**Product:** a robot arm that hangs from a travelling roof gantry in a railway track maintenance wagon.

**Who needs it and why**
- Track contractors work on rails, sleepers and lineside cable troughs by hand, beside live lines. The arm lets the crew stay inside.

**Volume and price**
- 10 machines a year.
- Works cost up to €250,000 each; one-off tooling up to €90,000 in all.

**What it must do**
- Carry a 20 kg tool at its tool face, in any posture.
- With the tool pointing straight down at rail-head level, reach the troughs, 2,200 mm from the track centre, on both sides. The track gauge is 1,435 mm.
- Cover 4 m of track without moving the wagon, and travel those 4 m in 10 s.
- Return to a place along the track within 1 mm.

**What it fits into**
- Six roof bearers, 1,000 mm apart, 4.5 m above the rail head. Each has 24 mm bolt holes at 340 and 540 mm on both sides of the centre line.
- The gantry and all that travels on it, arm aside, stay within 1,350 mm of the centre line.
- Total mass up to 3,500 kg.
- Tool face to ISO 9409-1-50-4-M6.
- Supply 400 V three-phase, 16 A; mean draw 2.5 kW.

**Environment and safety**
- Ballast dust, rain and spray: IP54.
- Parked for journeys, it withstands a 3 g shunt along the track.
- ISO 10218-1; two-channel stop from the wagon's desk.

**Our shop and suppliers**
- We build rail plant: machining, fabrication, paint and assembly in house. Regular suppliers cover castings of all kinds, forgings, extrusions, mouldings, gears, sheet metal, heat treatment and electronics.

# The design

**What the roof height and the trough ask for**

The roof fixes the geometry. With the arm's base 3,428 mm above the rail and the shoulder 565 mm lower, a plumb wrist with 630 mm from its axis to the tool face leaves a drop of 2,233 mm from shoulder to wrist. The trough lies 2,200 mm out. The worst static load is the arm stretched level with 20 kg at its tip. The worst journey load is the 3 g shunt.

**A slide instead of a longer arm**

A vertical telescope on the gantry could reach down, but the gantry has to end 1,350 mm from the centre line, far short of the trough. I choose six arm axes and two travels.

The links are 1,150 and 1,800 mm, with a 190 mm offset at the elbow: 2,960 mm from shoulder to wrist at full stretch. At rail level that gives √(2,960² − 2,233²) = 1,943 mm, plus the shoulder's 150 mm: 2,093 mm. This misses the trough. A cross slide of 400 mm each way brings 2,493 mm.

Without a slide the arm would have to be 71 mm longer to reach 2,200 mm. In the upper arm that moves an estimated 176 kg of elbow, forearm, wrist and tool outward, and costs the shoulder 176 × 9.81 × 0.071 = 123 N m, half of what it has in hand. The arm would also work there at full stretch. With the slide its elbow stays bent.

**Travelling along the beams**

Two 6 m beams carry the carriage. Each is welded from three S355 flats, so all holes are drilled before welding. Four steel wheels run on the lower flanges. Guide rollers take both edges of one beam only, so the gauge between the beams may vary.

A 6 m rack would need a long machined seat. Two polyurethane tyres need only the flange's underside. They sit on a rocker, pressed up by two die springs: 20 mm × 405 N/mm = 8.1 kN each, or about 5 kN at each tyre after leverage and weight. The rated pull of 2,500 N then needs a friction of 0.25 to 0.27. Accelerating an estimated 1,690 kg at 1 m/s² takes 1.7 kN. Tyres slip, so a laser sensor measures the position.

The cross travel is short and must not rock. It has two size 35 profile rails, four blocks and a module 6 rack.

**Shoulder and elbow**

| Axis | Needed | Rated | Drive |
|---|---|---|---|
| J1 waist | swings about 1,100 kg m² | 1,900 N m, so 1.7 rad/s² | 3.5 kW, 133:1 |
| J2 shoulder | about 3,950 N m | 4,200 N m | 5 kW, 156:1 |
| J3 elbow | about 1,597 N m | 1,600 N m | 3 kW, 150:1 |
| J4 roll | about 159 N m | 240 N m | 1 kW, 96:1 |
| J5 bend | about 166 N m | 220 N m | 1 kW, 98:1 |
| J6 roll | tool dependent | 45 N m | 0.4 kW, 45:1 |

The needs are estimates, to be confirmed by weighing. The tool's own share at J2 is 20 × 9.81 × 3.59 = 704 N m. A balancer would relieve J2, but it would get in the way of 225° of swing. A large cycloidal reducer does the work alone. All arm reducers have their own main bearings.

Sixteen M16 screws hold the upper arm to J2's output: 16 × 100 kN × 0.15 × 0.095 m = 22.8 kN m, against a peak of 7. A steel ring spreads their pressure on the aluminium.

**Keeping motors off the wrist**

Motors at the wrist would be simpler. But those of J5 and J6 weigh 5.3 kg, which makes 94 N m at 1.8 m from the elbow. Shafts from the elbow weigh about 5 kg, 1.1 m out on average, or some 54 N m. J3 has only 3 N m left for the difference. So both motors sit in the elbow housing, beside J4's. Two concentric shafts run through the forearm to mitre gears. The inner shaft has two steady bearings in mid-span, against whirling.

The forearm is a 170 × 5 mm tube of 6061 between turned ends. Its section modulus is 104 cm³, so J3's full 1,600 N m gives 15 MPa. That is low on purpose, because the ends are butt welded. The welds' fatigue, with J3's 2,500 N m peaks, is still to be worked out.

**Ten a year decides the processes**

The tooling limit rules out dies. Most of the arm's hollow bodies are sand castings: A356 where weight hangs on the joints, ductile iron for base, turret and shoulder cheek, cast iron for the adapter. They need 1.5° of draft, and 3 mm of stock on most milled faces. The upper arm is a cored box with 14 mm walls, which also houses the cables.

Carriage and slide are sawn and cut steel, welded. Their rail and block seats are milled after welding, because welding pulls them out of line. The running wheels and most shafts and pins are turned. The spur gears of J1, J4 and J5 are case-hardened and ground.

Motors, reducers, gearmotors, rails, bearings, mitre gears, energy chains and controller are bought.

**Cables through a turning waist**

J1's reducer is hollow. A mast carries the arm's harness up through the slide, and lets it hang for about 0.88 m on the waist's axis, where it twists through 360°. It goes on inside the upper arm.

The supply comes along one beam in an energy chain. At one end of travel its upper run is 2,351 mm long; I estimate that it carries itself over about 1.5 m. A galvanised tray cuts the longest free span to 1,293 mm.

**Building and servicing it**

The carriage rolls onto the beams from their end, and the springs are set to 82 mm. The slide follows. It lines up the rear rail, which is tightened last. Waist, upper arm and elbow are hung in turn. The forearm is built on the bench with its shafts and pushed into the elbow housing. The wrist closes the chain.

Covers open the harness. Most grease plugs are reached from outside; the outlets of J2 and J3 lie behind lids and covers. If a wheel fails, blocks 5 mm above the flanges catch the carriage.

**Check against the brief**

- 20 kg in any posture: missed by estimate; with the arm level, J3 may run about 1% over its rating. J3 has 3 N m left, which allows the tool's centre to lie only 15 mm ahead of the face. At 100 mm it asks about 1,617 N m of J3's rated 1,600. That rating stands for the reducer's life, not its strength: (1,617 / 1,600)^(10/3) = 1.04, so about 4% of the life is lost if the arm always works level. The axis may peak at 2,500 N m, and the motor gives 1,617 / 150 = 10.8 N m of its 14, before losses. The forearm must get lighter or J3's reducer larger, and weighing must confirm J3's load. J2's 6% in hand rest on an estimate, so weighing must show them too. J6's 45 N m carry the tool up to 229 mm off its axis. J1, J4 and J5 hold by estimate; to be tested.
- Reach 2,200 mm: met, 2,493 mm on both sides.
- 4 m of track: met, 4,600 mm.
- 4 m in 10 s: met by calculation, about 8.5 s at 0.5 m/s.
- Return within 1 mm: to be tested; the sensor is good for 0.5 mm.
- Roof bolts: met, 24 mm holes at 340 and 540 mm, every 1,000 mm. Tool face: met, four M6 on a 50 mm circle, 31.5 mm pilot.
- Within 1,350 mm: met, 1,210 mm with the slide at its end.
- Mass 3,500 kg: not shown. The budget is 2,940 kg; a sum by assemblies gives about 3,200, an estimate only 9% under the limit. Drawn volumes and suppliers' weights must settle it.
- 16 A supply: missed at full load. The controller's 12 kVA are 17.3 A, so moves must be limited to 11 kVA to keep the 16 A breaker in; to be tested. 2.5 kW mean: to be tested. Brakes hold the arm between passes, so the motors need no holding current then.
- IP54: to be tested, first at the control unit's openings.
- 3 g shunt: two 30 mm lock pins take 25 kN each, about 20 mm outside their guides, which bends them with some 190 MPa. Keepers, welds and the parked arm are to be tested. Nothing in the model takes the arm's parking pin and transport lug yet; that support must be designed first.
- ISO 10218-1: the two-channel stop isn't in the model yet and must be added; the assessment is to be done.
- €250,000 and €90,000: not costed; suppliers' quotes are needed for both. Sand patterns, cut steel and the tyre drive serve them.

Some weak spots stay open. J2 and J4 reach top speed only in short moves, above their reducers' lasting speed, so the controller must cap their mean speed. The hard stops of J1 to J3 are meant for an overrun at a quarter of top speed, not a runaway. J1's must be met more slowly: ½ × 1,100 × 0.787² = 341 J, and its pad takes some 330; the wrist axes rely on the controller. Controller and encoders must therefore give safety-rated limits of position and speed for all six axes, which cut the drives and set the brakes. How early they must act has to be worked out from the brakes' stopping distances, and may slow the arm near its limits. The nose's parking pin passes the forearm by under 4 mm; if tolerances use that up, it must be lower. Two cables run close to cut edges and need watching, as does the end play of J1's reducer, whose limit the maker must give. A chafed core could give a shock or start a fire, so both edges must be covered with rubber edging.

The model that follows has neither the safety-rated limits nor the edging yet, and all these open points hold up its release.

design.py (build123d, millimetres) builds the pieces and their assembly, and ends with product, the parts list, where each made piece names the folder of its shop programs. Part 1 of 7:

FILE: design.py
"""Track-work robot: an inverted six-axis arm on a two-axis roof gantry."""

import math
from dataclasses import dataclass, replace
from functools import cache

from build123d import *


# ---------------------------------------------------------------- main sizes
BASE_HEIGHT = 3428  # base face above the rail head
SHOULDER_OUT, SHOULDER_DOWN = 150, 565
UPPER_ARM, ELBOW_OFFSET, FOREARM = 1150, 190, 1800
WAIST, UPPER_DIP, FORE_DIP, ROLL, BEND = 8, 137, 53.5, 12, -1
LONG_TRAVEL, CROSS_TRAVEL = 2300, 400  # each way
STOCK, DRAFT = 3, 1.5  # on faces that are milled after casting or welding; on sand castings
FIT, PRESS = 0.03, 0.02  # the one comes off spigots, the other off the seats of outer rings
EDGE_BREAK = 0.25  # on cut edges that a hand meets
DOWEL_PLAY = 0.1  # in a piece that slips over two dowels, or over a dowel and a pilot
J2, J3 = (SHOULDER_OUT, -SHOULDER_DOWN), (UPPER_ARM, 0)  # on the turret, on the upper arm

GANTRY = Pos(0, 0, BASE_HEIGHT)
TURRET = GANTRY * Rot(0, 0, WAIST)
UPPER = TURRET * Pos(SHOULDER_OUT, 0, -SHOULDER_DOWN) * Rot(0, UPPER_DIP, 0)
ELBOW = UPPER * Pos(UPPER_ARM, 0, 0) * Rot(0, FORE_DIP - UPPER_DIP, 0)
DRIVE = ELBOW * Pos(0, 0, -ELBOW_OFFSET)
FORE = DRIVE * Rot(ROLL, 0, 0)
WRIST = FORE * Pos(FOREARM, 0, 0)
HEAD = WRIST * Rot(0, BEND, 0)

# ISO metric screws: pitch, clearance hole, cap head, key, counterbore
METRIC = {3: (0.5, 3.4, 5.5, 2.5, 6.5), 4: (0.7, 4.5, 7, 3, 8), 5: (0.8, 5.5, 8.5, 4, 10), 6: (1, 6.6, 10, 5, 11), 8: (1.25, 9, 13, 6, 15),
          10: (1.5, 11, 16, 8, 18), 12: (1.75, 13.5, 18, 10, 20), 16: (2, 17.5, 24, 14, 28), 20: (2.5, 22, 30, 17, 36)}
CUT = Mode.SUBTRACT
UNIT = {"X": Vector(1, 0, 0), "Y": Vector(0, 1, 0), "Z": Vector(0, 0, 1)}


# ---------------------------------------------------------------- sketching
def sign(way):
    return -1 if way[0] == "-" else 1


def toward(way):
    return UNIT[way[-1]] * sign(way)


def against(way):
    return ("+" if sign(way) < 0 else "-") + way[-1]


def point(way, level, at=(0, 0)):
    """The point at that level along an axis; at holds the two other coordinates, in the order x, y, z."""
    xyz = list(at)
    xyz.insert("XYZ".index(way[-1]), level)
    return Vector(*xyz)


def across(axis, level):
    return Plane({"X": Plane.YZ, "Y": Plane.XZ, "Z": Plane.XY}[axis[-1]].offset(-level if axis[-1] == "Y" else level).location)


def aimed(way, level, at=(0, 0), turn=0):
    """Places a piece with its own z along way."""
    return Plane(point(way, level, at), UNIT["Y" if way[-1] == "X" else "X"], toward(way)).location * Rot(0, 0, turn)


def polar(radius, angle, at=(0, 0)):
    return at[0] + radius * math.cos(math.radians(angle)), at[1] + radius * math.sin(math.radians(angle))


def ring(pcd, count, at=(0, 0), start=None):
    start = 180 / count if start is None else start
    return tuple(polar(pcd / 2, start + 360 * k / count, at) for k in range(count))


def grid(us, vs):
    return tuple((u, v) for u in us for v in vs)


def centred(size):
    return -size / 2, size / 2


def oblong(u0, u1, v0, v1, r=0):
    return (u0 + r, v0 + r, r), (u1 - r, v0 + r, r), (u1 - r, v1 - r, r), (u0 + r, v1 - r, r)


def sector(inner, outer, start, end, r, at=(0, 0)):
    """A block between two radii and two angles, with its corners rounded."""
    spread = lambda radius: (start + math.degrees(math.asin(r / radius)), end - math.degrees(math.asin(r / radius)))
    (a, d), (b, c) = spread(inner + r), spread(outer - r)
    return tuple((*polar(radius, angle, at), r) for radius, angle in ((inner + r, a), (outer - r, b), (outer - r, c), (inner + r, d)))


def outline(rounds, inset=0):
    """A face bounded by arcs (u, v, radius) and their tangents, anticlockwise. No radius: a sharp corner; a negative one: hollow."""
    rounds = [(Vector(c[0], c[1]), (c[2] if len(c) > 2 else 0) - inset) for c in rounds]
    if len(rounds) == 1:
        return Face(Wire.make_circle(rounds[0][1], Plane(rounds[0][0])))
    normals = [math.atan2((b - a).Y, (b - a).X) - math.acos((ra - rb) / (b - a).length) for (a, ra), (b, rb) in zip(rounds, rounds[1:] + rounds[:1])]
    edges = []
    for k, (centre, r) in enumerate(rounds):
        rim = lambda angle, c=centre, radius=r: c + Vector(math.cos(angle), math.sin(angle)) * radius
        sweep = (normals[k] - normals[k - 1]) % math.tau - (math.tau if r < 0 else 0)
        if r:
            edges.append(Edge.make_three_point_arc(rim(normals[k - 1]), rim(normals[k - 1] + sweep / 2), rim(normals[k])))
        edges.append(Edge.make_line(rim(normals[k]), rim(normals[k], *rounds[(k + 1) % len(rounds)])))
    return Face(Wire(edges))


def prism(rounds, axis, start, end, inset=0, draft=0, edge=0):
    """An outline carried along an axis. With draft it narrows toward the end, whose edge may be rounded."""
    with BuildPart() as body:
        first = across(axis, start) * outline(rounds, inset)
        if draft:
            loft([first, across(axis, end) * outline(rounds, inset + abs(end - start) * math.tan(math.radians(draft)))], ruled=True)
        else:
            extrude(first, end - start, dir=UNIT[axis[-1]])
        if edge:
            fillet(body.faces().sort_by(Axis((0, 0, 0), UNIT[axis[-1]] * (end - start)))[-1].edges(), edge)
    return body.part


def drafted(rounds, axis, start, end, edge=0, inset=0):
    return prism(rounds, axis, start, end, inset, DRAFT, edge)


def boss(d, axis, start, end, at=(0, 0), edge=0):
    return drafted([(*at, d / 2)], axis, start, end, edge)


def drum(d, axis, start, end, at=(0, 0), edge=0):
    return prism([(*at, d / 2)], axis, start, end, edge=edge)


def rib(a, b, thick, axis, start, end):
    return drafted([(*a, thick / 2), (*b, thick / 2)], axis, start, end, 2)


def parted(rounds, axis, low, parting, high, edge=0, inset=0):
    """A cast body with draft to both sides of its parting."""
    return drafted(rounds, axis, parting, low, edge, inset) + drafted(rounds, axis, parting, high, edge, inset)


def block(x, y, z):
    return Solid.make_box(x[1] - x[0], y[1] - y[0], z[1] - z[0], Plane((x[0], y[0], z[0])))


def revolved(profile, axis="Z", at=(0, 0)):
    """A closed profile of (diameter, level), turned about an axis."""
    with BuildPart() as body:
        revolve(Face(Wire.make_polygon([point(axis, level, (at[0] + d / 2, at[1])) for d, level in profile])), Axis(point(axis, 0, at), UNIT[axis[-1]]))
    return body.part


def toothed(count, flank):
    """A wheel's outline, one tooth on +x. flank: (radius, half the tooth's angle) at root, foot, middle and tip."""
    edges = []
    for k in range(count):
        mid, step = 360 * k / count, 360 / count
        up, down = ([polar(r, mid + side * math.degrees(half)) for r, half in flank] for side in (-1, 1))
        following = polar(flank[0][0], mid + step - math.degrees(flank[0][1]))
        edges += [Edge.make_line(*up[:2]), Edge.make_three_point_arc(*up[1:]), Edge.make_three_point_arc(up[3], polar(flank[3][0], mid), down[3]),
                  Edge.make_three_point_arc(*down[:0:-1]), Edge.make_line(down[1], down[0]), Edge.make_line(down[0], following)]
    return Face(Wire(edges))


@dataclass(frozen=True)
class Spur:
    """Involute teeth, 20 degrees."""
    module: float
    teeth: int
    start: float
    end: float
    backlash: float = 0.12
    root_radius: float = 0

    @property
    def pitch(self):
        return self.module * self.teeth

    @property
    def tip(self):
        return self.pitch + 2 * self.module

    def face(self):
        r, base = self.pitch / 2, self.pitch / 2 * math.cos(math.radians(20))
        roll = lambda q: math.tan(a := math.acos(min(1, base / q))) - a
        half = lambda q: (math.pi * self.module / 2 - self.backlash) / self.pitch + roll(r) - roll(q)
        root, tip = r - 1.25 * self.module, self.tip / 2
        foot = max(base + 0.03 * self.module, r - self.module)
        wheel = toothed(self.teeth, [(q, half(q)) for q in (root, foot, (foot + tip) / 2, tip)])
        if self.root_radius:
            wheel = wheel.fillet_2d(self.root_radius, [corner for corner in wheel.vertices() if Vector(corner).length < root + 0.01])
        return Pos(0, 0, self.start) * wheel


@dataclass(frozen=True)
class Turned:
    """A turned body. outside and bore: (diameter, from, to), or with a second diameter for a cone. Outer corners have a lead-in."""
    axis: str
    outside: tuple
    bore: tuple = ()
    lead: float = 0.5

    def line(self, steps, inward):
        corners = []
        for d, start, end, *cone in steps:
            corners += [c for c in ((d, start), (cone[0] if cone else d, end)) if c not in corners[-1:]]
        path = [Vector(d / 2, z) for d, z in [(corners[0][0] + 9 * inward, corners[0][1]), *corners, (corners[-1][0] + 9 * inward, corners[-1][1])]]
        points = []
        for a, b, c in zip(path, path[1:], path[2:]):
            come, go = (b - a).normalized(), (c - b).normalized()
            points += [b - come * self.lead, b + go * self.lead] if self.lead and come.cross(go).Z * inward < -0.99 else [b]
        return [(round(2 * p.X, 3), round(p.Y, 3)) for p in points]

    @property
    def outer(self):
        return self.line(self.outside, -1)

    @property
    def inner(self):
        return self.line(self.bore, 1) if self.bore else [(0, self.outside[0][1]), (0, self.outside[-1][2])]

    def body(self):
        return revolved(self.outer + self.inner[::-1], self.axis)


# ---------------------------------------------------------------- machined features; way points out of the metal
@dataclass(frozen=True)
class Facing:
    name: str
    way: str
    level: float
    span: tuple
    depth: float = STOCK

    def cuts(self):
        return [prism(oblong(*self.span), self.way, self.level, self.level + sign(self.way) * (self.depth + 1))]


@dataclass(frozen=True)
class Seat:
    """A round face, recess or bore with its floor at level. cored: what is open already; lead: the chamfer of a bore that fits; spigot: what stays in its middle."""
    name: str
    way: str
    level: float
    d: float
    depth: float = STOCK + 0.5
    at: tuple = (0, 0)
    cored: float = 0
    lead: float = 0
    spigot: float = 0

    def cuts(self):
        up = lambda h: self.level + sign(self.way) * h
        mouth = [(self.d, up(self.depth - self.lead)), (self.d + 2 * self.lead, up(self.depth))] if self.lead else [(self.d, up(self.depth))]
        return [revolved([(self.spigot, up(0)), (self.d, up(0)), *mouth, (self.spigot, up(self.depth))], self.way, self.at)]


@dataclass(frozen=True)
class BackFace:
    """A ring face on the far side of a flange, from the diameter d in to a neck."""
    name: str
    way: str
    level: float
    d: float
    neck: float
    width: float = 8

    def cuts(self):
        far = self.level - sign(self.way) * self.width
        return [revolved([(self.neck, self.level), (self.d, self.level), (self.d, far), (self.neck, far)], self.way)]


@dataclass(frozen=True)
class Groove:
    """A retaining ring's groove in the shaft or bore d."""
    axis: str
    d: float
    floor: float
    start: float
    end: float

    def cuts(self):
        mouth = self.d + math.copysign(0.1, self.d - self.floor)
        return [revolved([(mouth, self.start), (self.floor, self.start), (self.floor, self.end), (mouth, self.end)], self.axis)]


@dataclass(frozen=True)
class Pocket:
    name: str
    way: str
    level: float
    span: tuple
    r: float
    depth: float

    def cuts(self):
        return [prism(list(dict.fromkeys(oblong(*self.span, self.r))), self.way, self.level, self.level + sign(self.way) * self.depth)]


class Undercut(Pocket):
    """One pass of a T-slot cutter, of radius r, from one open pocket to another."""


@dataclass(frozen=True)
class BrokenEdge:
    """A chamfer round the outline of the face at level."""
    name: str
    way: str
    level: float

    def rim(self, part):
        faces = part.faces().filter_by(Axis((0, 0, 0), toward(self.way)))
        return max((face.outer_wire() for face in faces if abs(face.center().dot(UNIT[self.way[-1]]) - self.level) < 0.01), key=lambda wire: wire.length)


@dataclass(frozen=True)
class Holes:
    """Holes with their mouths at level. kind: drill, tap, ream or spot (a spot face); sunk: a counterbore's diameter and depth; lead: the mouth's chamfer."""
    name: str
    way: str
    level: float
    spots: tuple
    d: float
    depth: float
    kind: str = "drill"
    through: bool = False
    sunk: tuple = ()
    lead: float = 0

    @property
    def drill(self):
        return round(self.d - 0.2 * (self.kind == "ream"), 2) if self.kind != "tap" else round(self.d - METRIC[self.d][0] + 0.001, 1)

    @property
    def drilled(self):
        return self.depth + (0.5 if self.through else 2 * METRIC[self.d][0] if self.kind == "tap" else 1.5 * (self.kind == "ream"))

    def cuts(self):
        mouth = [(self.sunk[0], 0), (self.sunk[0], -self.sunk[1]), (self.d, -self.sunk[1])] if self.sunk else [(self.d + 2 * self.lead, 0), *[(self.d, -self.lead)] * bool(self.lead)]
        pilot = [(self.d, -self.depth), (self.drill, -self.depth)] if self.drill != self.d else []
        end = [(self.d, -self.drilled), (0, -self.drilled)] if self.through else [*pilot, (self.drill, -self.drilled), (0, -self.drilled - 0.3 * self.drill * (self.drill < 12))]
        hole = revolved([(0, 0), *mouth, *end])
        return [aimed(self.way, self.level, at) * hole for at in self.spots]

    def threads(self):
        ends = lambda at: {"from": point(self.way, self.level, at), "to": point(self.way, self.level - sign(self.way) * self.depth, at)}
        return [dict(male=False, d=self.d, pitch=METRIC[self.d][0], **ends(at)) for at in self.spots]


def machine(*features):
    """Cuts features from the part that is being built."""
    for kind in (Facing, Pocket, Seat, BackFace, Groove, Holes):
        if cuts := [cut for feature in features if isinstance(feature, kind) for cut in feature.cuts()]:
            add(cuts, mode=CUT)


@cache
def make_screw(m, length, standard="ISO4762"):
    head, key = METRIC[m][2:4]
    with BuildPart() as screw:
        add(revolved([(0, -length), (m - 1, -length), (m, 0.5 - length), (m, 0), (0, 0)]))
        if standard == "ISO4017":
            add(prism(ring(1.5 * m / math.cos(math.pi / 6), 6), "Z", 0, 0.625 * m))
        else:
            top = {"ISO4762": m, "ISO7380": 0.55 * m, "ISO4026": 0}[standard]
            if standard == "ISO4762":
                add(revolved([(0, 0), (head, 0), (head, 0.9 * m), (head - 0.2 * m, m), (0, m)]))
            if standard == "ISO7380":
                add(drum(1.75 * m, "Z", 0, top, edge=0.45 * m))
            add(prism(ring(key * (1.155 if standard == "ISO4762" else 0.8), 6), "Z", top - 0.5 * m, top), mode=CUT)
    return screw.part


def make_nut(m, high):
    flats = 1.5 * m
    with BuildPart() as nut:
        add(prism(ring(flats / math.cos(math.pi / 6), 6, start=0), "Z", 0, high))
        add(revolved([(m, 0), (flats - 0.2, 0), (1.75 * m, m / 10), (1.75 * m, high - m / 10), (flats - 0.2, high), (m, high)]), mode=Mode.INTERSECT)
    return nut.part


def make_washer(bore, outside, thick):
    return Turned("Z", ((outside, 0, thick),), ((bore, 0, thick),), 0).body()


@dataclass(frozen=True)
class Circlip:
    """A retaining ring for the shaft or bore d, standing on z = 0; its lugs are left off"""
    text: str
    d: int
    floor: float
    edge: float
    thick: float

    def groove(self, level, axis="X"):
        return Groove(axis, self.d, self.floor, level - 0.05, level + self.thick + 0.05)

    def body(self):
        with BuildPart() as clip:
            add(make_washer(*sorted((self.floor, self.edge)), self.thick))
            add(block((0, self.d), (-self.d / 10, self.d / 10), (0, self.thick)), mode=CUT)
        return clip.part


@dataclass(frozen=True)
class LipSeal:
    """A radial shaft seal with its air side on z = 0, and its lip toward the grease."""
    shaft: int
    outside: int
    width: int

    @property
    def text(self):
        return f"radial shaft seal {self.shaft}x{self.outside}x{self.width}"

    def body(self):
        lip, back = 0.7 * self.width, self.shaft + 0.4 * (self.outside - self.shaft)
        return Turned("Z", ((self.outside, 0, self.width),), ((back, 0, lip), (self.shaft, lip, self.width)), self.width / 20).body()


FASTENERS = {}  # name: standard, length and the places of its copies


def fitted(name, standard, length, places, shape):
    FASTENERS.setdefault(name, (standard, length, []))[2].extend(places)
    return [place * shape for place in places]


@dataclass(frozen=True)
class Screws:
    """A set of screws. level: the mouth of the tapped holes; way: toward the heads; grip: what they clamp."""
    name: str
    m: int
    length: int
    way: str
    level: float
    spots: tuple
    grip: float
    standard: str = "ISO4762"

    def tapped(self, through=0):
        return Holes(self.name, self.way, self.level, self.spots, self.m, through or self.length - self.grip + 2 * METRIC[self.m][0], "tap", bool(through))

    def ported(self, depth):
        """A plug's thread, and the grease way that goes on from it."""
        return Holes("Grease way", self.way, self.level, self.spots, self.tapped().drill, depth, through=True), self.tapped()

    def passing(self, sunk=0):
        mouth = self.level + sign(self.way) * (self.grip + sunk)
        return Holes(self.name, self.way, mouth, self.spots, METRIC[self.m][1], self.grip + sunk, through=True, sunk=(METRIC[self.m][4], sunk) if sunk else ())

    def on(self, *frames):
        places = [frame * aimed(self.way, self.level + sign(self.way) * self.grip, at) for frame in frames for at in self.spots]
        return fitted(self.name, f"{self.standard} M{self.m}x{self.length}", self.length, places, make_screw(self.m, self.length, self.standard))


@dataclass(frozen=True)
class Dowels:
    """ISO 2338 pins, half their length to each side of a joint face."""
    name: str
    d: int
    length: int
    axis: str
    level: float
    spots: tuple

    def reamed(self, way, play=0):
        return Holes(self.name, way, self.level, self.spots, self.d + play, self.length / 2 + 1, "ream")

    def on(self, frame, way):
        places = [frame * aimed(way, self.level - sign(way) * self.length / 2, at) for at in self.spots]
        return fitted(self.name, f"ISO2338 {self.d}x{self.length}", self.length, places, Turned("Z", ((self.d, 0, self.length),)).body())


@dataclass(frozen=True)
class HardStop:
    """An axis's two stops. A cast lug on one link meets a polyurethane pad that a cast block on the other backs; a screw near its back only keeps the pad there"""
    at: tuple
    radii: tuple
    ends: tuple  # the lug's angle at each end of travel, and the way on from there
    lug: float  # degrees, like block and overrun
    block: float
    wide: int  # the pad, like thick and high
    thick: int
    high: int
    overrun: int = 4
    screw_edge: int = 15

    @property
    def middle(self):
        return sum(self.radii) / 2

    def angles(self, depth):
        """The angle so far behind each pad's face, and the way on."""
        return [(angle + way * (self.lug / 2 + self.overrun + math.degrees(depth / self.middle)), way) for angle, way in self.ends]

    @property
    def backs(self):
        return self.angles(self.thick)

    def behind(self, radius, step):
        """The point so far behind each pad's back."""
        return [polar(self.thick / 2 + step, angle + 90 * way, polar(radius, angle, self.at)) for angle, way in self.angles(self.thick / 2)]

    @property
    def spots(self):
        return tuple(self.behind(self.middle, -self.screw_edge))

    def blocks(self, r=5):
        inner, outer = self.radii[0] + r, self.radii[1] - r
        return [[(*corner, r) for corner in (*face, *(polar(radius, back + way * self.block, self.at) for radius in (outer, inner)))][::way]
                for *face, (back, way) in zip(self.behind(inner, r), self.behind(outer, r), self.backs)]

    def places(self, frame, screws):
        return [frame * aimed(screws.way, screws.level, spot, angle - 90 * way) for spot, (angle, way) in zip(self.spots, self.angles(self.thick / 2))]

    def pad(self, screws):
        """About its screw, with its face toward +x."""
        with BuildPart() as pad:
            add(prism(oblong(-self.screw_edge, self.thick - self.screw_edge, *centred(self.wide), 3), "Z", 0, self.high))
            machine(replace(screws, way="+Z", level=0, spots=((0, 0),)).passing(self.high - screws.grip))
        return pad.part


LOCK_WASHER, RING_TERMINAL = 0.7, 0.8


def earth_screw(way, level, at):
    """It clamps a ring terminal and a serrated washer on a spot that is kept free of paint"""
    return Screws("Earth screw", 6, 10, way, level, (at,), LOCK_WASHER + RING_TERMINAL, "ISO4017")


def plate(rounds, axis, start, thick, *features, windows=(), edge=0):
    """A flat piece with its windows and holes. edge: the chamfer round outline and windows, on both sides."""
    with BuildPart() as flat:
        extrude(across(axis, start) * outline(rounds), thick, dir=UNIT[axis])
        for window in windows:
            extrude(across(axis, start) * outline(window), thick, dir=UNIT[axis], mode=CUT)
        if edge:
            chamfer(flat.faces().filter_by(Axis((0, 0, 0), UNIT[axis])).edges(), edge)
        machine(*features)
    return flat.part


# ---------------------------------------------------------------- bought drive units
KEYS = {14: (5, 2), 15: (5, 1.1), 19: (6, 2.5), 24: (8, 3), 30: (8, 3), 32: (10, 3), 35: (10, 3), 50: (14, 3.5)}  # DIN 6885: width, height over the shaft


def keyway(d, start, end):
    """The keyway of a hub, on +x."""
    d = round(d)
    return block((0, d / 2 + KEYS[d][1] + 0.3), (-KEYS[d][0] / 2, KEYS[d][0] / 2), (start, end))


def grub_hole(bore, hub, level):
    """The M4 set screw's hole of a hub, opposite its keyway."""
    return Holes("Set screw", "-X", -hub / 2, ((0, level),), 4, (hub - bore) / 2 + 0.5, "tap", True)


@dataclass(frozen=True)
class Motor:
    """An AC servo motor with brake and encoder: flange face on z = 0, shaft along +z, key on +x; sockets on +x, or at the rear of a small one."""
    text: str
    kg: float
    size: int
    length: int
    flange: int
    pilot: float
    pcd: int
    m: int
    shaft: int
    reach: int
    end_thread: int = 0  # in the shaft's end, DIN 332
    windings: int = 1  # each has its power socket

    @property
    def sockets(self):
        """Mouth, way out and diameter of the power and the encoder socket, and of a second winding's."""
        if self.size > 100:
            return [((self.size / 2 + 20, y, 75 - self.length), (0, 0, 1), 26) for y in ((-20, 20), (-36, 36, 0))[self.windings - 1]]
        return [((0, side * 14, -self.length - 40), (0, 0, -1), d) for side, d in ((-1, 19), (1, 13))]

    def screws(self, name, length, way, level, at=(0, 0), spacer=0):
        return Screws(name, self.m, length, way, level, ring(self.pcd, 4, at), self.flange + spacer)

    @property
    def end_holes(self):
        return [Holes("End screw", "+Z", self.reach, ((0, 0),), self.end_thread, 3 * self.end_thread, "tap")] if self.end_thread else []

    def rotor_shape(self, gap):
        journal, stack, rear = self.shaft + 5 + gap, 0.58 * self.size + 10 * gap, -self.length
        return Turned("Z", ((journal, rear + 5, rear + 25 - gap), (stack, rear + 25 - gap, rear + 31 + gap), (journal, rear + 31 + gap, rear + 55 - gap),
                            (stack, rear + 55 - gap, gap - 25), (journal, gap - 25, 7)), lead=0).body()

    def stator(self):
        half, neck = self.size / 2, self.pcd / 2 * math.sqrt(2) - METRIC[self.m][4] * 0.8 - self.size / 2
        eight = [(half, -neck), (half, neck), (neck, half), (-neck, half), (-half, neck), (-half, -neck), (-neck, -half), (neck, -half)]
        with BuildPart() as stator:
            add(prism(oblong(-half, half, -half, half, self.m + 1), "Z", 0, -self.flange))
            add(prism(eight, "Z", -self.flange, -self.length, edge=2))
            add(Turned("Z", ((self.pilot - FIT, -1, 3),)).body())
            for (x, y, z), _, d in self.sockets * (self.size > 100):
                add([block((half, x + 14), (y - 14, y + 14), (z - 45, z - 17)), drum(d, "Z", z - 17, z, (x, y))])
            add(self.rotor_shape(0.1), mode=CUT)
            machine(self.screws("Motor screw", 0, "-Z", 0).passing())
        return stator.part

    def rotor(self):
        width, proud = KEYS[self.shaft]
        with BuildPart() as rotor:
            add([self.rotor_shape(0), Turned("Z", ((self.shaft, 6, self.reach),)).body()])
            add(block((0, self.shaft / 2 + proud), (-width / 2, width / 2), (10, self.reach - 3)))
            machine(*self.end_holes)
        return rotor.part

    def encoder(self):
        with BuildPart() as cap:
            add(drum(min(self.size - 4, 100), "Z", -self.length, -self.length - 30, edge=4))
            for (x, y, z), _, d in self.sockets * (self.size < 100):
                add(drum(d, "Z", z + 12, z, (x, y)))
        return cap.part


@dataclass(frozen=True)
class Reducer:
    """A reducer with its own main bearing and seals: the case seats on z = 0, the output face is at z = length."""
    text: str
    kg: float
    ratio: float
    flange: tuple  # diameter, thickness
    spigot: tuple  # diameter, height
    body: int
    length: int
    case_ring: tuple  # thread, count, circle
    output: int
    output_ring: tuple
    pilot: tuple  # diameter, height
    core: int  # the input's diameter
    hollow: int = 0
    grease_way: int = 0  # how far off the axis the passage through the carrier lies

    def case_screws(self, name, length, way, level, at=(0, 0), extra=0):
        m, count, pcd = self.case_ring
        return Screws(name, m, length, way, level, ring(pcd, count, at), self.flange[1] + extra)

    def output_screws(self, name, length, way, level, grip, at=(0, 0)):
        m, count, pcd = self.output_ring
        return Screws(name, m, length, way, level, ring(pcd, count, at), grip)

    @property
    def output_holes(self):
        return self.output_screws("Output screw", 2 * self.output_ring[0], "+Z", self.length, 0).tapped()

    def races(self, d, gap, top):
        """A journal with the two races of a bearing pair."""
        low, high, race = -self.spigot[1], self.length - 22, d + 8 + gap
        steps = ((d + gap, low, low + 5 - gap), (race, low + 5 - gap, low + 13 + gap), (d + gap, low + 13 + gap, high - gap), (race, high - gap, high + 8 + gap), (d + gap, high + 8 + gap, top))
        return Turned("Z", steps, lead=0).body()

    def case(self):
        with BuildPart() as case:
            add(Turned("Z", ((self.spigot[0] - FIT, -self.spigot[1], 0), (self.flange[0], 0, self.flange[1]), (self.body, self.flange[1], self.length - 4)), lead=1).body())
            add(self.races(self.output, 0.06, self.length), mode=CUT)
            machine(self.case_screws("Case screw", 0, "+Z", 0).passing())
        return case.part

    def carrier(self):
        with BuildPart() as carrier:
            add([self.races(self.output, 0, self.length), Turned("Z", ((self.pilot[0] - FIT, self.length - 1, self.length + self.pilot[1]),)).body()])
            add(self.races(self.core, 0.06, self.length - 9), mode=CUT)
            if self.hollow:
                add(drum(self.hollow, "Z", 0, self.length + self.pilot[1]), mode=CUT)
            if self.grease_way:
                add(drum(10, "Z", -self.spigot[1], self.length + self.pilot[1], (0, -self.grease_way)), mode=CUT)
            machine(self.output_holes)
        return carrier.part

    def input(self, end, motor=None, holes=None, shoulder=None):
        """The input, down to z = end: bored for a motor's shaft, tapped for a gear, or with a keyed 15 mm stub from its shoulder on."""
        with BuildPart() as shaft:
            add(self.races(self.core, 0, self.length - 10))
            add(drum(self.core, "Z", 1 - self.spigot[1], end if shoulder is None else shoulder))
            if motor:
                add([drum(motor.shaft, "Z", end, end + motor.reach - 5), keyway(motor.shaft, end, end + motor.reach - 5)], mode=CUT)
            if holes:
                add(drum(self.hollow, "Z", end, self.length), mode=CUT)
                machine(holes)
            if shoulder is not None:
                add([drum(15, "Z", shoulder, end), block((0, 7.5 + KEYS[15][1]), (-2.5, 2.5), (end + 2, shoulder - 2))])
        return shaft.part


@dataclass(frozen=True)
class Bearing:
    """A sealed ball bearing, standing on z = 0."""
    text: str
    bore: int
    outside: int
    width: int
    corner: float = 0.2  # of its bore

    @cache
    def rings(self):
        split, w = self.bore + 0.32 * (self.outside - self.bore), self.width
        track = lambda gap: ((split + gap, 0, 0.3 * w - gap / 2), (split + w / 9 + gap, 0.3 * w - gap / 2, 0.7 * w + gap / 2), (split + gap, 0.7 * w + gap / 2, w))
        inner = Turned("Z", track(0), ((self.bore, 0, w),), 0.2)
        return revolved(inner.outer + replace(inner, lead=self.corner).inner[::-1]), Turned("Z", ((self.outside, 0, w),), track(0.06), 0.2).body()


SERVO = "AC servo motor 400 V {} with {} N m brake, absolute encoder, shaft seal and pilot O-ring"
J1_MOTOR = Motor(SERVO.format("3.5 kW, 18 N m at 12 A, 4000 rpm max,", 24), 17, 142, 250, 14, 130, 165, 10, 32, 55)
J2_MOTOR = Motor(SERVO.format("5 kW, 32 N m at 24 A in two parallel windings, 4600 rpm max,", 48), 27, 174, 270, 18, 114.3, 200, 12, 35, 79, windings=2)
J3_MOTOR = Motor(SERVO.format("3 kW, 14 N m at 10 A, 4500 rpm max,", 18), 13, 130, 230, 12, 110, 145, 8, 24, 55)
WRIST_MOTOR = Motor(SERVO.format("1 kW, 3.2 N m at 3.2 A, 6000 rpm max,", 3.8), 3.6, 80, 150, 8, 70, 90, 6, 19, 40, end_thread=6)
J6_MOTOR = Motor(SERVO.format("0.4 kW, 1.3 N m at 1.2 A, 5000 rpm max,", 1.5), 1.7, 60, 120, 7, 50, 70, 5, 14, 30)
J1_REDUCER = Reducer("hollow cycloidal reducer size 200C, 35:1, 1960 N m", 52, 35, (347, 28), (295, 40), 295, 60, (12, 12, 322), 260, (16, 8, 200), (150, 5), 116, 86, 115)
J2_REDUCER = Reducer("cycloidal reducer size 500N, 156:1, 4900 N m", 55, 156, (325, 30), (270, 20), 275, 120, (12, 24, 300), 240, (16, 16, 190), (130, 5), 55, grease_way=45)
J3_REDUCER = Reducer("cycloidal reducer size 160N, 150:1, 1600 N m", 22, 150, (240, 24), (196, 15), 196, 88, (10, 16, 218), 176, (12, 12, 140), (90, 5), 40, grease_way=34)
J4_REDUCER = Reducer("hollow cycloidal reducer size 50C, 32.5:1, 490 N m", 14, 32.5, (222, 20), (170, 14), 180, 62, (8, 12, 200), 156, (8, 12, 136), (100, 5), 70, 40)
J5_REDUCER = Reducer("strain wave reducer size 40, 50:1, with crossed roller bearing and input shaft", 4.2, -50, (160, 14), (110, 4), 128, 55, (6, 12, 144), 104, (8, 8, 80), (50, 4), 24)
J6_REDUCER = Reducer("precision planetary reducer size 32, 45:1, with crossed roller bearing and input shaft", 2.9, 45, (138, 12), (104, 10), 110, 45, (5, 8, 124), 90, (5, 8, 76), (40, 3), 20)
B6207, B6006 = Bearing("ball bearing 6207-2RS", 35, 72, 17, 1.1), Bearing("ball bearing 6006-2RS", 30, 55, 13)
B6909, B6002, B6802 = Bearing("ball bearing 6909-2RS", 45, 68, 12), Bearing("ball bearing 6002-2RS", 15, 32, 9), Bearing("ball bearing 6802-2RS", 15, 24, 5)
B6907 = Bearing("ball bearing 6907-2RS", 35, 55, 10)
CLIP_30, CLIP_15 = Circlip("circlip DIN 471 30x1.5", 30, 28.6, 35.6, 1.5), Circlip("lugless circlip for a shaft, 15x1", 15, 14.3, 17.7, 1)
CLIP_55, CLIP_24 = Circlip("circlip DIN 472 55x2", 55, 58, 48, 2), Circlip("lugless circlip for a bore, 24x1", 24, 25.2, 21.6, 1)
CLIP_35, CLIP_45 = Circlip("circlip DIN 471 35x1.5", 35, 33, 40.8, 1.5), Circlip("circlip DIN 471 45x1.75", 45, 42.5, 51.9, 1.75)
SLEEVE_SEAL, RING_SEAL, QUILL_SEAL, SHAFT_SEAL = LipSeal(80, 100, 10), LipSeal(35, 47, 7), LipSeal(38, 50, 7), LipSeal(15, 24, 5)


# ---------------------------------------------------------------- adapter and base
SLIDE_UNDER = 300
ADAPTER_TOP, ADAPTER_FLANGE, ADAPTER_FLOOR, IRON_WALL = SLIDE_UNDER + STOCK, 36, 30, 12
PANEL_FACE, BATTERY_FACE, SLIDE_TOP = 284, 394, SLIDE_UNDER + 30
ADAPTER_PLAN = oblong(-272, 345, -292, 292, 20)
ADAPTER_RIBS = ((oblong(-86, 189, -290, 290, 26), 76), (oblong(-194, -30, -274, 274, 24), 120), (oblong(-284, 400, -150, 150, 26), 112), (((0, 0, 247),), 82))  # plan, underside
ADAPTER_NECK, ADAPTER_THROAT, BASE_SPIGOT = 460, 300, 440
ADAPTER_BOLTS = Screws("Adapter bolt", 20, 60, "-Z", ADAPTER_TOP, grid((-236, 305), (-255, -190, 190, 255)), ADAPTER_FLANGE - 2)
BASE_BOLTS = Screws("Base bolt", 20, 60, "+Z", 0, ring(370, 4), ADAPTER_FLOOR - 2)
BASE_DOWEL = Dowels("Base dowel", 12, 30, "Z", 0, (polar(190, 57),))
PANEL, PANEL_T, PANEL_WINDOW = (-58, 162, 100, 250), 4, (-46, 152, 120, 230)
PANEL_SCREWS = Screws("Panel screw", 6, 12, "+Y", PANEL_FACE, grid((-47, 151), (111, 239)), PANEL_T)
BATTERY_SCREWS = Screws("Battery box screw", 6, 10, "+X", BATTERY_FACE, grid((-100, 100), (150, 240)), 3)
BATTERY_LEAD = (0, 200)
ADAPTER_CUTS = (
    Facing("Top face", "+Z", ADAPTER_TOP, (-290, 405, -295, 295)), BASE_BOLTS.passing(2.5),
    Seat("Base face", "-Z", 0, BASE_SPIGOT, 5, cored=ADAPTER_THROAT - 10, lead=1), BASE_DOWEL.reamed("-Z"),
    *(Seat("Bolt seat", "-Z", ADAPTER_TOP - ADAPTER_BOLTS.grip, 42, 2.5, spot) for spot in ADAPTER_BOLTS.spots),
    Pocket("Panel face", "+Y", PANEL_FACE, (-95, 198, 92, 256), 11, 7), Pocket("Panel window", "+Y", 270, PANEL_WINDOW, 12, 14), PANEL_SCREWS.tapped(12),
    Pocket("Battery box face", "+X", BATTERY_FACE, (-120, 120, 124, 292), 11, 7), BATTERY_SCREWS.tapped(11), Holes("Battery lead", "+X", BATTERY_FACE, (BATTERY_LEAD,), 16, 10, through=True))
ADAPTER_PLUGS = Screws("Adapter plug", 8, 8, "-Z", 112, grid((-250, 350), (-110, 110)), -2, "ISO4026")  # they shut the holes that hold it on the machine
ADAPTER_CLAMP_HOLES = ADAPTER_PLUGS.tapped(IRON_WALL)


@cache
def adapter_casting():
    top = ADAPTER_TOP + STOCK
    with BuildPart() as casting:
        add(drafted(ADAPTER_PLAN, "Z", top, ADAPTER_TOP - ADAPTER_FLANGE, 3))
        for plan, underside in ADAPTER_RIBS:
            add(drafted(plan, "Z", top, underside, 6))
        add(boss(ADAPTER_NECK, "Z", 90, -5, edge=2))
        for plan, underside in ADAPTER_RIBS:
            add(drafted(plan, "Z", top, underside + IRON_WALL, 4, IRON_WALL), mode=CUT)
        add(boss(ADAPTER_NECK - 2 * IRON_WALL - 4, "Z", 100, ADAPTER_FLOOR, edge=5), mode=CUT)
        add([boss(ADAPTER_THROAT, "Z", 40, -10), boss(BASE_SPIGOT - 2 * STOCK, "Z", -6, -STOCK)], mode=CUT)
    return casting.part


def make_adapter():
    with BuildPart() as adapter:
        add(adapter_casting())
        machine(*ADAPTER_CUTS, ADAPTER_BOLTS.passing(), ADAPTER_CLAMP_HOLES)
    return adapter.part


BASE_D, J1_SEAT, BASE_FLOOR = 490, -140, -55
J1_FACE = J1_SEAT + J1_REDUCER.length
J1_OUTPUT_SCREWS = J1_REDUCER.output_screws("J1 output screw", 50, "+Z", J1_FACE, BASE_FLOOR - J1_FACE)
SLEEVE_FLANGE, MAST_PLATE = 8, 4
SLEEVE_SCREWS = Screws("Sleeve screw", 6, 20, "+Z", BASE_FLOOR, ring(102, 4), SLEEVE_FLANGE + MAST_PLATE)
SLEEVE_D = SLEEVE_SEAL.shaft
BASE_PLUGS = replace(ADAPTER_PLUGS, name="Base plug", level=J1_FACE, spots=ring(304, 4, start=22.5))
BASE_CLAMP_HOLES = BASE_PLUGS.tapped(BASE_FLOOR - J1_FACE)
# J1's stop: a dog slides between two pads in the turret's deck, and runs in a groove of the base until the groove's bridge takes it along
DOG, DOG_R, DOG_SLIDE, DOG_SLOT, DOG_DEPTH = (40, 25, 60), 201, 45, 25.5, 35
DOG_PAD, DOG_PAD_PLATE, DOG_PAD_Y, PAD_BULGE = (80, 60, 34), 8, 207, 4  # J1's peak torque presses it with 10 MPa; squeezed by a third it takes some 330 J
STOP_GROOVE, STOP_ROOF, STOP_BRIDGE = (368, 466), J1_FACE + 20, 36
# Grease goes in under the centre gear, rises through the reducer, and leaves with the air at its top, by a way through the groove's bridge
J1_OUTLET = Screws("J1 outlet plug", 12, 12, "-Y", 1 - BASE_D / 2, ((0, J1_FACE + 12),), -2, "ISO4026")
J1_OUTLET_WAYS = (*J1_OUTLET.ported(BASE_D / 2 + 2 - J1_REDUCER.grease_way), Holes("Grease way", "-Z", J1_FACE, ((0, -J1_REDUCER.grease_way),), 8, 11))
BASE_CUTS = (
    Seat("Rim", "+Z", -6, BASE_D + 10, 6.5 + STOCK, spigot=BASE_SPIGOT - 0.3), Seat("Mounting face", "+Z", 0, BASE_SPIGOT + 6, cored=300),
    Seat("Screw face", "+Z", BASE_FLOOR, 244, cored=60), J1_OUTPUT_SCREWS.passing(), BASE_BOLTS.tapped(), BASE_DOWEL.reamed("+Z"), SLEEVE_SCREWS.tapped(),
    Seat("Reducer face", "-Z", J1_FACE, 280, cored=60), Seat("Reducer pilot", "-Z", J1_FACE + 6, J1_REDUCER.pilot[0], 6, cored=60, lead=1),
    Seat("Sleeve bore", "-Z", BASE_FLOOR + 1, SLEEVE_D + 4, BASE_FLOOR - J1_FACE - 5, cored=60, lead=0.5))


@cache
def base_casting():
    with BuildPart() as casting:
        add([boss(BASE_D, "Z", STOCK, J1_FACE, edge=5), boss(266, "Z", J1_FACE + 1, J1_FACE - STOCK)])
        add([boss(BASE_SPIGOT - 16, "Z", STOCK, STOP_ROOF + 16, edge=8), boss(STOP_GROOVE[0] - 32, "Z", STOP_ROOF + 17, BASE_FLOOR, edge=8)], mode=CUT)
        add(boss(240, "Z", J1_FACE + 10, BASE_FLOOR + STOCK))
        for spot in BASE_BOLTS.spots + BASE_DOWEL.spots:
            add(drafted([(*spot, 24), (spot[0] * 1.12, spot[1] * 1.12, 28)], "Z", J1_FACE + 10, STOCK))
        ribs = [rib(polar(116, angle), polar(215, angle), 18, "Z", J1_FACE + 10, -20) for angle in range(0, 360, 45)]
        add([one - revolved([(0, BASE_FLOOR), (244, BASE_FLOOR), (360, -10), (0, -10)]) for one in ribs])  # they run out into the hub
        inner, outer = STOP_GROOVE
        groove = revolved([(inner, J1_FACE), (outer, J1_FACE), (outer - 1, STOP_ROOF), (inner + 1, STOP_ROOF)])
        add(groove - drafted(oblong(-STOP_BRIDGE / 2, STOP_BRIDGE / 2, -BASE_D / 2, -150, 3), "Z", STOP_ROOF, J1_FACE), mode=CUT)
        add(boss(SLEEVE_D - 6, "Z", 0, J1_FACE - 10), mode=CUT)
    return casting.part


def make_base():
    with BuildPart() as base:
        add(base_casting())
        machine(*BASE_CUTS, BASE_CLAMP_HOLES, *J1_OUTLET_WAYS)
    return base.part


# ---------------------------------------------------------------- turret and waist drive
TURRET_TOP, TURRET_DECK, TURRET_FLOOR, TURRET_FOOT = -88, -116, -215, -235
COVER_FACE, BACK_PLATE, COVER_DEPTH, COVER_WALL, COVER_GRIP = -290, 6, 58, 6, 14  # both cable covers
# The spur gears of J1, J4 and J5 run at 14 to 20 m/s: they are case-hardened, and their flanks are then ground to ISO 1328 grade 5
CENTRE_TEETH, J1_TEETH = Spur(2.5, 114, -208, -186), Spur(2.5, 30, 24, 52)
J1_MOTOR_AT = (-(CENTRE_TEETH.pitch + J1_TEETH.pitch) / 2, 0)
DECK_PLAN = ((-250, -272, 22), (20, -40, 232), (305, -95, 28), (305, 185, 28), (0, 20, 250), (-182, 0, 110))
COVER_LUG = oblong(-268, -138, -295.5, -266, 8)
CHEEK_BOLTS = Screws("Cheek bolt", 16, 55, "-Z", TURRET_FOOT, grid((200, 250, 300), (8,)) + grid((-35, 65, 175, 280), (178,)), 28)
CHEEK_DOWELS = Dowels("Cheek dowel", 12, 30, "Z", TURRET_FOOT, ((15, 178), (292, 100)))
TURRET_RIBS = (((-200, -275), (-110, -130), -200), ((-150, -268), (-110, -245), -203), ((-110, -245), (15, -225), -204), ((15, -225), (10, -160), -204), ((135, -220), (90, -145), -204),
               ((170, 8), (300, 8), -225), ((300, 8), (280, 178), -225), ((280, 178), (-35, 178), -225), ((280, 178), (145, 92), -225), ((312, -85), (165, -50), -200))
J1_CASE_SCREWS = J1_REDUCER.case_screws("J1 case screw", 45, "+Z", J1_SEAT)
J1_MOTOR_SCREWS = J1_MOTOR.screws("J1 motor screw", 30, "-Z", TURRET_FOOT, J1_MOTOR_AT)
SHOULDER_PLATE_SCREWS = Screws("Shoulder plate screw", 8, 16, "-Y", COVER_FACE, grid((-232, -170), (-190, -218)), BACK_PLATE)
SHOULDER_COVER_SCREWS = Screws("Shoulder cover screw", 5, 20, "-Y", COVER_FACE - BACK_PLATE, ((-257, -212), (-112, -207), (92, -401), (-150, -376), (-12, -560)), COVER_GRIP)
WAIST_POST = Holes("Cable post", "-Z", TURRET_FOOT, ((-12, -112),), 8, 13, "tap")
J1_PLUGS = Screws("J1 grease plug", 10, 12, "-Z", TURRET_FOOT, ((110, -70), (-70, -115)), 0, "ISO4017")
TURRET_CLAMP_HOLES = Holes("Clamping hole", "+Z", TURRET_TOP, ((-215, -190), (-50, -205), (70, -222), (215, -125), (250, 60), (205, 203), (-165, 130)), 6.6, 10, through=True)
DOG_FLOOR, DOG_PAD_X = TURRET_TOP - DOG_DEPTH, DOG[0] / 2 + DOG_SLIDE
DOG_PAD_END = DOG_PAD_X + DOG_PAD_PLATE + DOG_PAD[0]
DOG_WAY = Pocket("Slot for the stop dog", "+Z", DOG_FLOOR, (-DOG_PAD_X - DOG_SLOT, DOG_PAD_X + DOG_SLOT, DOG_R - DOG_SLOT / 2, DOG_R + DOG_SLOT / 2), DOG_SLOT / 2, DOG_DEPTH)
DOG_TOE, DOG_TOE_Y = (7, 7.8), DOG_R - DOG[1] / 2  # the dog's toe runs under the slot's outer wall, so that it can neither lift nor tip
DOG_UNDERCUT = Undercut("Way for the dog's toe", "+Z", DOG_FLOOR, (*centred(2 * DOG_PAD_X + 80), DOG_TOE_Y + 0.25, DOG_TOE_Y + 32.25), 16, 8)
DOG_PAD_POCKETS = tuple(Pocket("Pocket for a stop pad", "+Z", DOG_FLOOR, (*sorted((side * DOG_PAD_X, side * DOG_PAD_END)), *(DOG_PAD_Y + edge * (DOG_PAD[1] / 2 + PAD_BULGE) for edge in (-1, 1))), 11, DOG_DEPTH)
                        for side in (-1, 1))

TURRET_CUTS = (
    Facing("Foot face", "-Z", TURRET_FOOT, (-295, 330, -190, 210)), Seat("Motor pilot", "-Z", TURRET_FLOOR + 1, J1_MOTOR.pilot, 21, J1_MOTOR_AT, 116, 1),
    Seat("Seal seat", "-Z", TURRET_FOOT + SLEEVE_SEAL.width, SLEEVE_SEAL.outside, SLEEVE_SEAL.width, cored=80, lead=1), J1_MOTOR_SCREWS.tapped(), CHEEK_BOLTS.tapped(), CHEEK_DOWELS.reamed("-Z"), WAIST_POST, J1_PLUGS.tapped(20),
    Seat("Reducer face", "+Z", J1_SEAT, 351, STOCK + 2, cored=280), Seat("Reducer bore", "+Z", J1_SEAT - 45, J1_REDUCER.spigot[0], 45, cored=285, lead=1), J1_CASE_SCREWS.tapped(), *DOG_PAD_POCKETS, DOG_WAY, DOG_UNDERCUT,
    Facing("Cover face", "-Y", COVER_FACE, (-280, -100, -240, -80), 6), SHOULDER_PLATE_SCREWS.tapped(), Holes("Screw relief", "-Y", COVER_FACE, SHOULDER_COVER_SCREWS.spots[:1], 6.8, 3))


@cache
def turret_shell():
    foot = TURRET_FOOT - STOCK
    with BuildPart() as shell:
        add(drafted(DECK_PLAN, "Z", TURRET_TOP, TURRET_DECK, 4))
        add(drafted(DECK_PLAN, "Z", TURRET_DECK - 1, TURRET_TOP - 10, 3, IRON_WALL), mode=CUT)
        add([boss(384, "Z", TURRET_TOP, J1_SEAT - 36, edge=14), boss(334, "Z", TURRET_TOP, foot, edge=5), boss(208, "Z", TURRET_TOP, foot, J1_MOTOR_AT, 2)])
        add(drafted(COVER_LUG, "Z", TURRET_TOP, TURRET_FOOT + 1, 3))
        add([drafted(oblong(-DOG_PAD_END - 18, DOG_PAD_END + 18, DOG_PAD_Y - 47, DOG_PAD_Y + 47, 20), "Z", TURRET_TOP, DOG_FLOOR - 10, 4),  # the boss for J1's stop, joined to the rim
             drafted(oblong(-60, 60, DOG_PAD_Y + 30, DOG_PAD_Y + 54, 6), "Z", TURRET_TOP, TURRET_DECK + 5)])
        add([rib(a, b, 15, "Z", TURRET_TOP - 5, end) for a, b, end in TURRET_RIBS])
        add([boss(44, "Z", TURRET_TOP - 6, foot, spot) for spot in CHEEK_BOLTS.spots + CHEEK_DOWELS.spots])
        add([drafted(oblong(262, 328, -112, -10, 10), "Z", TURRET_TOP, -72, 3), drafted(oblong(286, 320, -80, -44, 8), "Z", -74, -24, 4)])  # zero-mark lug
        add(drafted(((-228, -28, 26), (-228, 28, 26)), "Z", TURRET_TOP + 1, -162, 6), mode=CUT)
    return shell.part


@cache
def turret_room():
    with BuildPart() as room:
        add(revolved([(0, TURRET_TOP), (360, TURRET_TOP), (356, J1_SEAT + STOCK), (289, J1_SEAT + STOCK), (289, -176), (304, -184), (304, TURRET_FLOOR + 3),
                      (298, TURRET_FLOOR), (90, TURRET_FLOOR), (88, TURRET_FOOT - STOCK), (0, TURRET_FOOT - STOCK)]))
        add(boss(J1_MOTOR.pilot - 2 * STOCK, "Z", TURRET_FOOT - STOCK, -175, J1_MOTOR_AT, 4))
    return room.part


def make_turret():
    with BuildPart() as turret:
        add(turret_shell())
        add(turret_room(), mode=CUT)
        machine(*TURRET_CUTS, TURRET_CLAMP_HOLES)
    return turret.part


SLEEVE_LEAD, SLEEVE_TRACK = (SLEEVE_D - 4.5, TURRET_FOOT - 4, TURRET_FOOT + 3, SLEEVE_D), (SLEEVE_D, TURRET_FOOT + 3, TURRET_FOOT + 20)  # hardened and plunge-ground for the seal
SLEEVE = Turned("Z", (SLEEVE_LEAD, SLEEVE_TRACK, (SLEEVE_D + 2, SLEEVE_TRACK[2], J1_FACE + 8), (SLEEVE_D + 4 - FIT, J1_FACE + 8, BASE_FLOOR), (118, BASE_FLOOR, BASE_FLOOR + SLEEVE_FLANGE)),
                ((70, TURRET_FOOT - 4, BASE_FLOOR + SLEEVE_FLANGE),), 0.4)
SLEEVE_HOLES = replace(SLEEVE_SCREWS, grip=SLEEVE_FLANGE).passing()
CENTRE_GEAR = Turned("Z", ((CENTRE_TEETH.tip, -208, -186),), ((250, -208, -199), (J1_REDUCER.hollow, -199, -189), (J1_REDUCER.core + FIT, -189, -186)))
CENTRE_GEAR_SCREWS = Screws("Centre gear screw", 6, 20, "-Z", -189, ring(101, 8), 10)
J1_INPUT_HOLES = replace(CENTRE_GEAR_SCREWS, level=CENTRE_GEAR_SCREWS.level - J1_SEAT).tapped()
J1_PINION = Turned("Z", ((50, 7, J1_TEETH.start), (J1_TEETH.tip, J1_TEETH.start, J1_TEETH.end)), ((J1_MOTOR.shaft, 7, J1_TEETH.end),))
GRUB_LEVEL = 15  # set screws, from a motor's flange
J1_PINION_GRUB = grub_hole(J1_MOTOR.shaft, 50, GRUB_LEVEL)


def turned_piece(blank, *features):
    with BuildPart() as piece:
        add(blank.body())
        machine(*features)
    return piece.part


def gear(blank, teeth, *holes, keyed=False):
    hub, start, end = blank.outside[0][0], blank.outside[0][1], teeth.end
    with BuildPart() as wheel:
        extrude(teeth.face(), end - teeth.start, dir=UNIT["Z"])
        if start < teeth.start:
            add(revolved([(0, start), *blank.outer[:2], (hub, teeth.start), (0, teeth.start)]))
        add([revolved([(0, start), *blank.inner, (0, end)]), *([keyway(*blank.bore[0])] if keyed else [])], mode=CUT)
        machine(*holes)
    return wheel.part


def make_cable_sleeve():
    return turned_piece(SLEEVE, SLEEVE_HOLES)


DOG_BLANK = (centred(DOG[0]), (-DOG[1] / 2, DOG[1] / 2 + DOG_TOE[0]), (0, DOG[2]))
DOG_STEP = Pocket("Step over the toe", "+Y", DOG[1] / 2, (*centred(DOG[0] + 24), DOG_TOE[1], DOG[2] + 24), 11, DOG_TOE[0])


def make_stop_dog():
    return bar(*DOG_BLANK, DOG_STEP)


def make_dog_pad(start, end):
    """A layer of a block buffer, from the face of its steel plate along x."""
    with BuildPart() as layer:
        add(prism(oblong(0, DOG_PAD_PLATE + DOG_PAD[0], *centred(DOG_PAD[1]), 11 - PAD_BULGE), "Z", 0, DOG_PAD[2]))
        add(block((start, end), centred(2 * DOG_PAD[1]), (0, DOG_PAD[2])), mode=Mode.INTERSECT)
    return layer.part


def make_centre_gear():
    return gear(CENTRE_GEAR, CENTRE_TEETH, CENTRE_GEAR_SCREWS.passing())


def make_j1_pinion():
    return gear(J1_PINION, J1_TEETH, J1_PINION_GRUB, keyed=True)


# ---------------------------------------------------------------- shoulder
# The cheek is a casting of its own, bolted and dowelled to the turret
J2_SEAT, J2_MOTOR_FACE, CHEEK_PARTING = 45, 100, 54
J2_FACE = J2_SEAT - J2_REDUCER.length
CHEEK_SIDE = ((-72, -262, 24), (150, -565, 247), (192, -572, 268), (318, -262, 24))
CHEEK_WINDOW = (-25, -312)  # for the J2 motor's leads
J2_CASE_SCREWS = J2_REDUCER.case_screws("J2 case screw", 50, "-Y", J2_SEAT, J2)
J2_MOTOR_SCREWS = J2_MOTOR.screws("J2 motor screw", 35, "+Y", J2_MOTOR_FACE, J2)
GUARD_SCREWS = Screws("Guard ring screw", 5, 16, "-Y", J2_SEAT, ring(450, 6, J2, 0), 7)
J2_DIPS = (-45, 180)
J2_STOP = HardStop(J2, (170, 208), ((-J2_DIPS[0], 1), (-J2_DIPS[1], -1)), 30, 20, 45, 55, 75)  # J2's peak torque presses a pad with 11 MPa; squeezed by a third it takes some 360 J
J2_STOP_SCREWS = Screws("J2 stop screw", 6, 40, "-Y", J2_SEAT - STOCK, J2_STOP.spots, 30)
J2_PLUGS = Screws("J2 grease plug", 10, 12, "+Y", J2_MOTOR_FACE, ring(220, 2, J2, 90), 0, "ISO4017")
CHEEK_CUTS = (
    Seat("Reducer face", "-Y", J2_SEAT, 330, at=J2, cored=255), Seat("Reducer bore", "-Y", J2_SEAT + 22, J2_REDUCER.spigot[0], 22, J2, 250, 1),
    Seat("Guard ring face", "-Y", J2_SEAT, 496, at=J2, spigot=424), J2_CASE_SCREWS.tapped(), GUARD_SCREWS.tapped(16), J2_STOP_SCREWS.tapped(),
    Seat("Motor face", "+Y", J2_MOTOR_FACE, 270, at=J2, cored=100), Seat("Motor pilot", "+Y", J2_SEAT + 22, J2_MOTOR.pilot, J2_MOTOR_FACE - J2_SEAT - 22, J2, 100, 1),
    J2_MOTOR_SCREWS.tapped(), J2_PLUGS.tapped(32),
    Facing("Foot", "+Z", TURRET_FOOT, (-105, 350, -30, 215), 6), CHEEK_DOWELS.reamed("+Z", DOWEL_PLAY), replace(CHEEK_BOLTS.passing(), way="+Z", level=TURRET_FOOT),
    Pocket("Bolt seats", "-Y", 24, (160, 345, -300, TURRET_FOOT - CHEEK_BOLTS.grip), 11, 45),
    *(Pocket("Bolt seat", "+Y", 162, (x - 25, x + 25, -300, TURRET_FOOT - CHEEK_BOLTS.grip), 11, 45) for x, _ in CHEEK_BOLTS.spots[3:]))
CHEEK_CLAMP_HOLES = Holes("Clamping hole", "+Y", 60, ((-48, -385), (90, -296), (235, -296), (424, -610), (386, -724)), 6.6, 13, through=True)


@cache
def shoulder_cheek_casting():
    foot = (TURRET_FOOT - 34, TURRET_FOOT + 5.7)
    with BuildPart() as casting:
        add([drafted(CHEEK_SIDE, "Y", CHEEK_PARTING, J2_SEAT + 2, 4), drafted(CHEEK_SIDE, "Y", CHEEK_PARTING, 104, 4)])
        add(drafted(CHEEK_SIDE, "Y", 105, 60, 4, 14), mode=CUT)
        add([boss(488, "Y", CHEEK_PARTING, J2_SEAT - STOCK, J2), boss(336, "Y", CHEEK_PARTING, 84, J2, 6), boss(256, "Y", 80, J2_MOTOR_FACE + STOCK, J2)])
        add([drafted(oblong(-98, 344, *foot, 8), "Y", CHEEK_PARTING, 206, 3), drafted(oblong(-98, 344, *foot, 8), "Y", CHEEK_PARTING, J2_SEAT + 1)])
        add(drafted(oblong(170, 332, foot[0] + 1, foot[1] - 1, 8), "Y", CHEEK_PARTING, -20, 3))
        for x, lean in ((-80, 0), (324, 0.45)):  # gussets
            loft([across("Y", y) * outline([(x - half, -250), (x + lean * run - half, -250 - run), (x + lean * run + half, -250 - run), (x + half, -250)])
                  for y, half, run in ((CHEEK_PARTING, 12, 200), (200, 7, 12))], ruled=True)
        for angle in range(30, 360, 60):
            add(rib(polar(160, angle, J2), polar({30: 292, 90: 300, 330: 296}.get(angle, 236), angle, J2), 12, "Y", CHEEK_PARTING, 80))
        for stop, (back, way) in zip(J2_STOP.blocks(), J2_STOP.backs):
            add([drafted(stop, "Y", J2_SEAT - STOCK, J2_SEAT - STOCK - J2_STOP.high, 2), drafted(sector(156, 240, *sorted((back - 12 * way, back + 22 * way)), 8, J2), "Y", CHEEK_PARTING, 72, 4)])
        add(boss(J2_REDUCER.spigot[0] - 2 * STOCK, "Y", J2_SEAT - STOCK, J2_SEAT + 24, J2, 2), mode=CUT)
        add(boss(J2_MOTOR.pilot - 2 * STOCK, "Y", J2_MOTOR_FACE + STOCK, CHEEK_PARTING, J2), mode=CUT)
        add([boss(64, "Y", CHEEK_PARTING + side * 10, CHEEK_PARTING, CHEEK_WINDOW) for side in (-1, 1)], mode=CUT)
    return casting.part


def make_shoulder_cheek():
    with BuildPart() as cheek:
        add(shoulder_cheek_casting())
        machine(*CHEEK_CUTS, CHEEK_CLAMP_HOLES)
    return cheek.part


GUARD_D, GUARD_LIP = 486, -28
GUARD_CUTS = (Seat("Seating face", "+Y", J2_SEAT, GUARD_D + 10, at=J2, cored=420), GUARD_SCREWS.passing(2.5))


@cache
def guard_ring_casting():
    seat, ledge = J2_SEAT + STOCK, J2_SEAT - 9
    return revolved([(430, seat), (GUARD_D, seat), (GUARD_D - 4, GUARD_LIP), (GUARD_D - 14, GUARD_LIP), (GUARD_D - 18, ledge - 2), (GUARD_D - 22, ledge), (431, ledge)], "Y", J2)


def make_guard_ring():
    with BuildPart() as guard:
        add(guard_ring_casting())
        machine(*GUARD_CUTS)
    return guard.part


SHOULDER_COVER = ((-248, -180, 25), (-248, -238, 25), (38, -606, 30), (84, -528, 108), (-146, -184, 25))
SHOULDER_PLATE = ((-248, -180, 25), (-256, -414, 20), (-158, -520, 16), (-90, -535, -12), (38, -606, 30), (84, -528, 108), (-146, -184, 25))
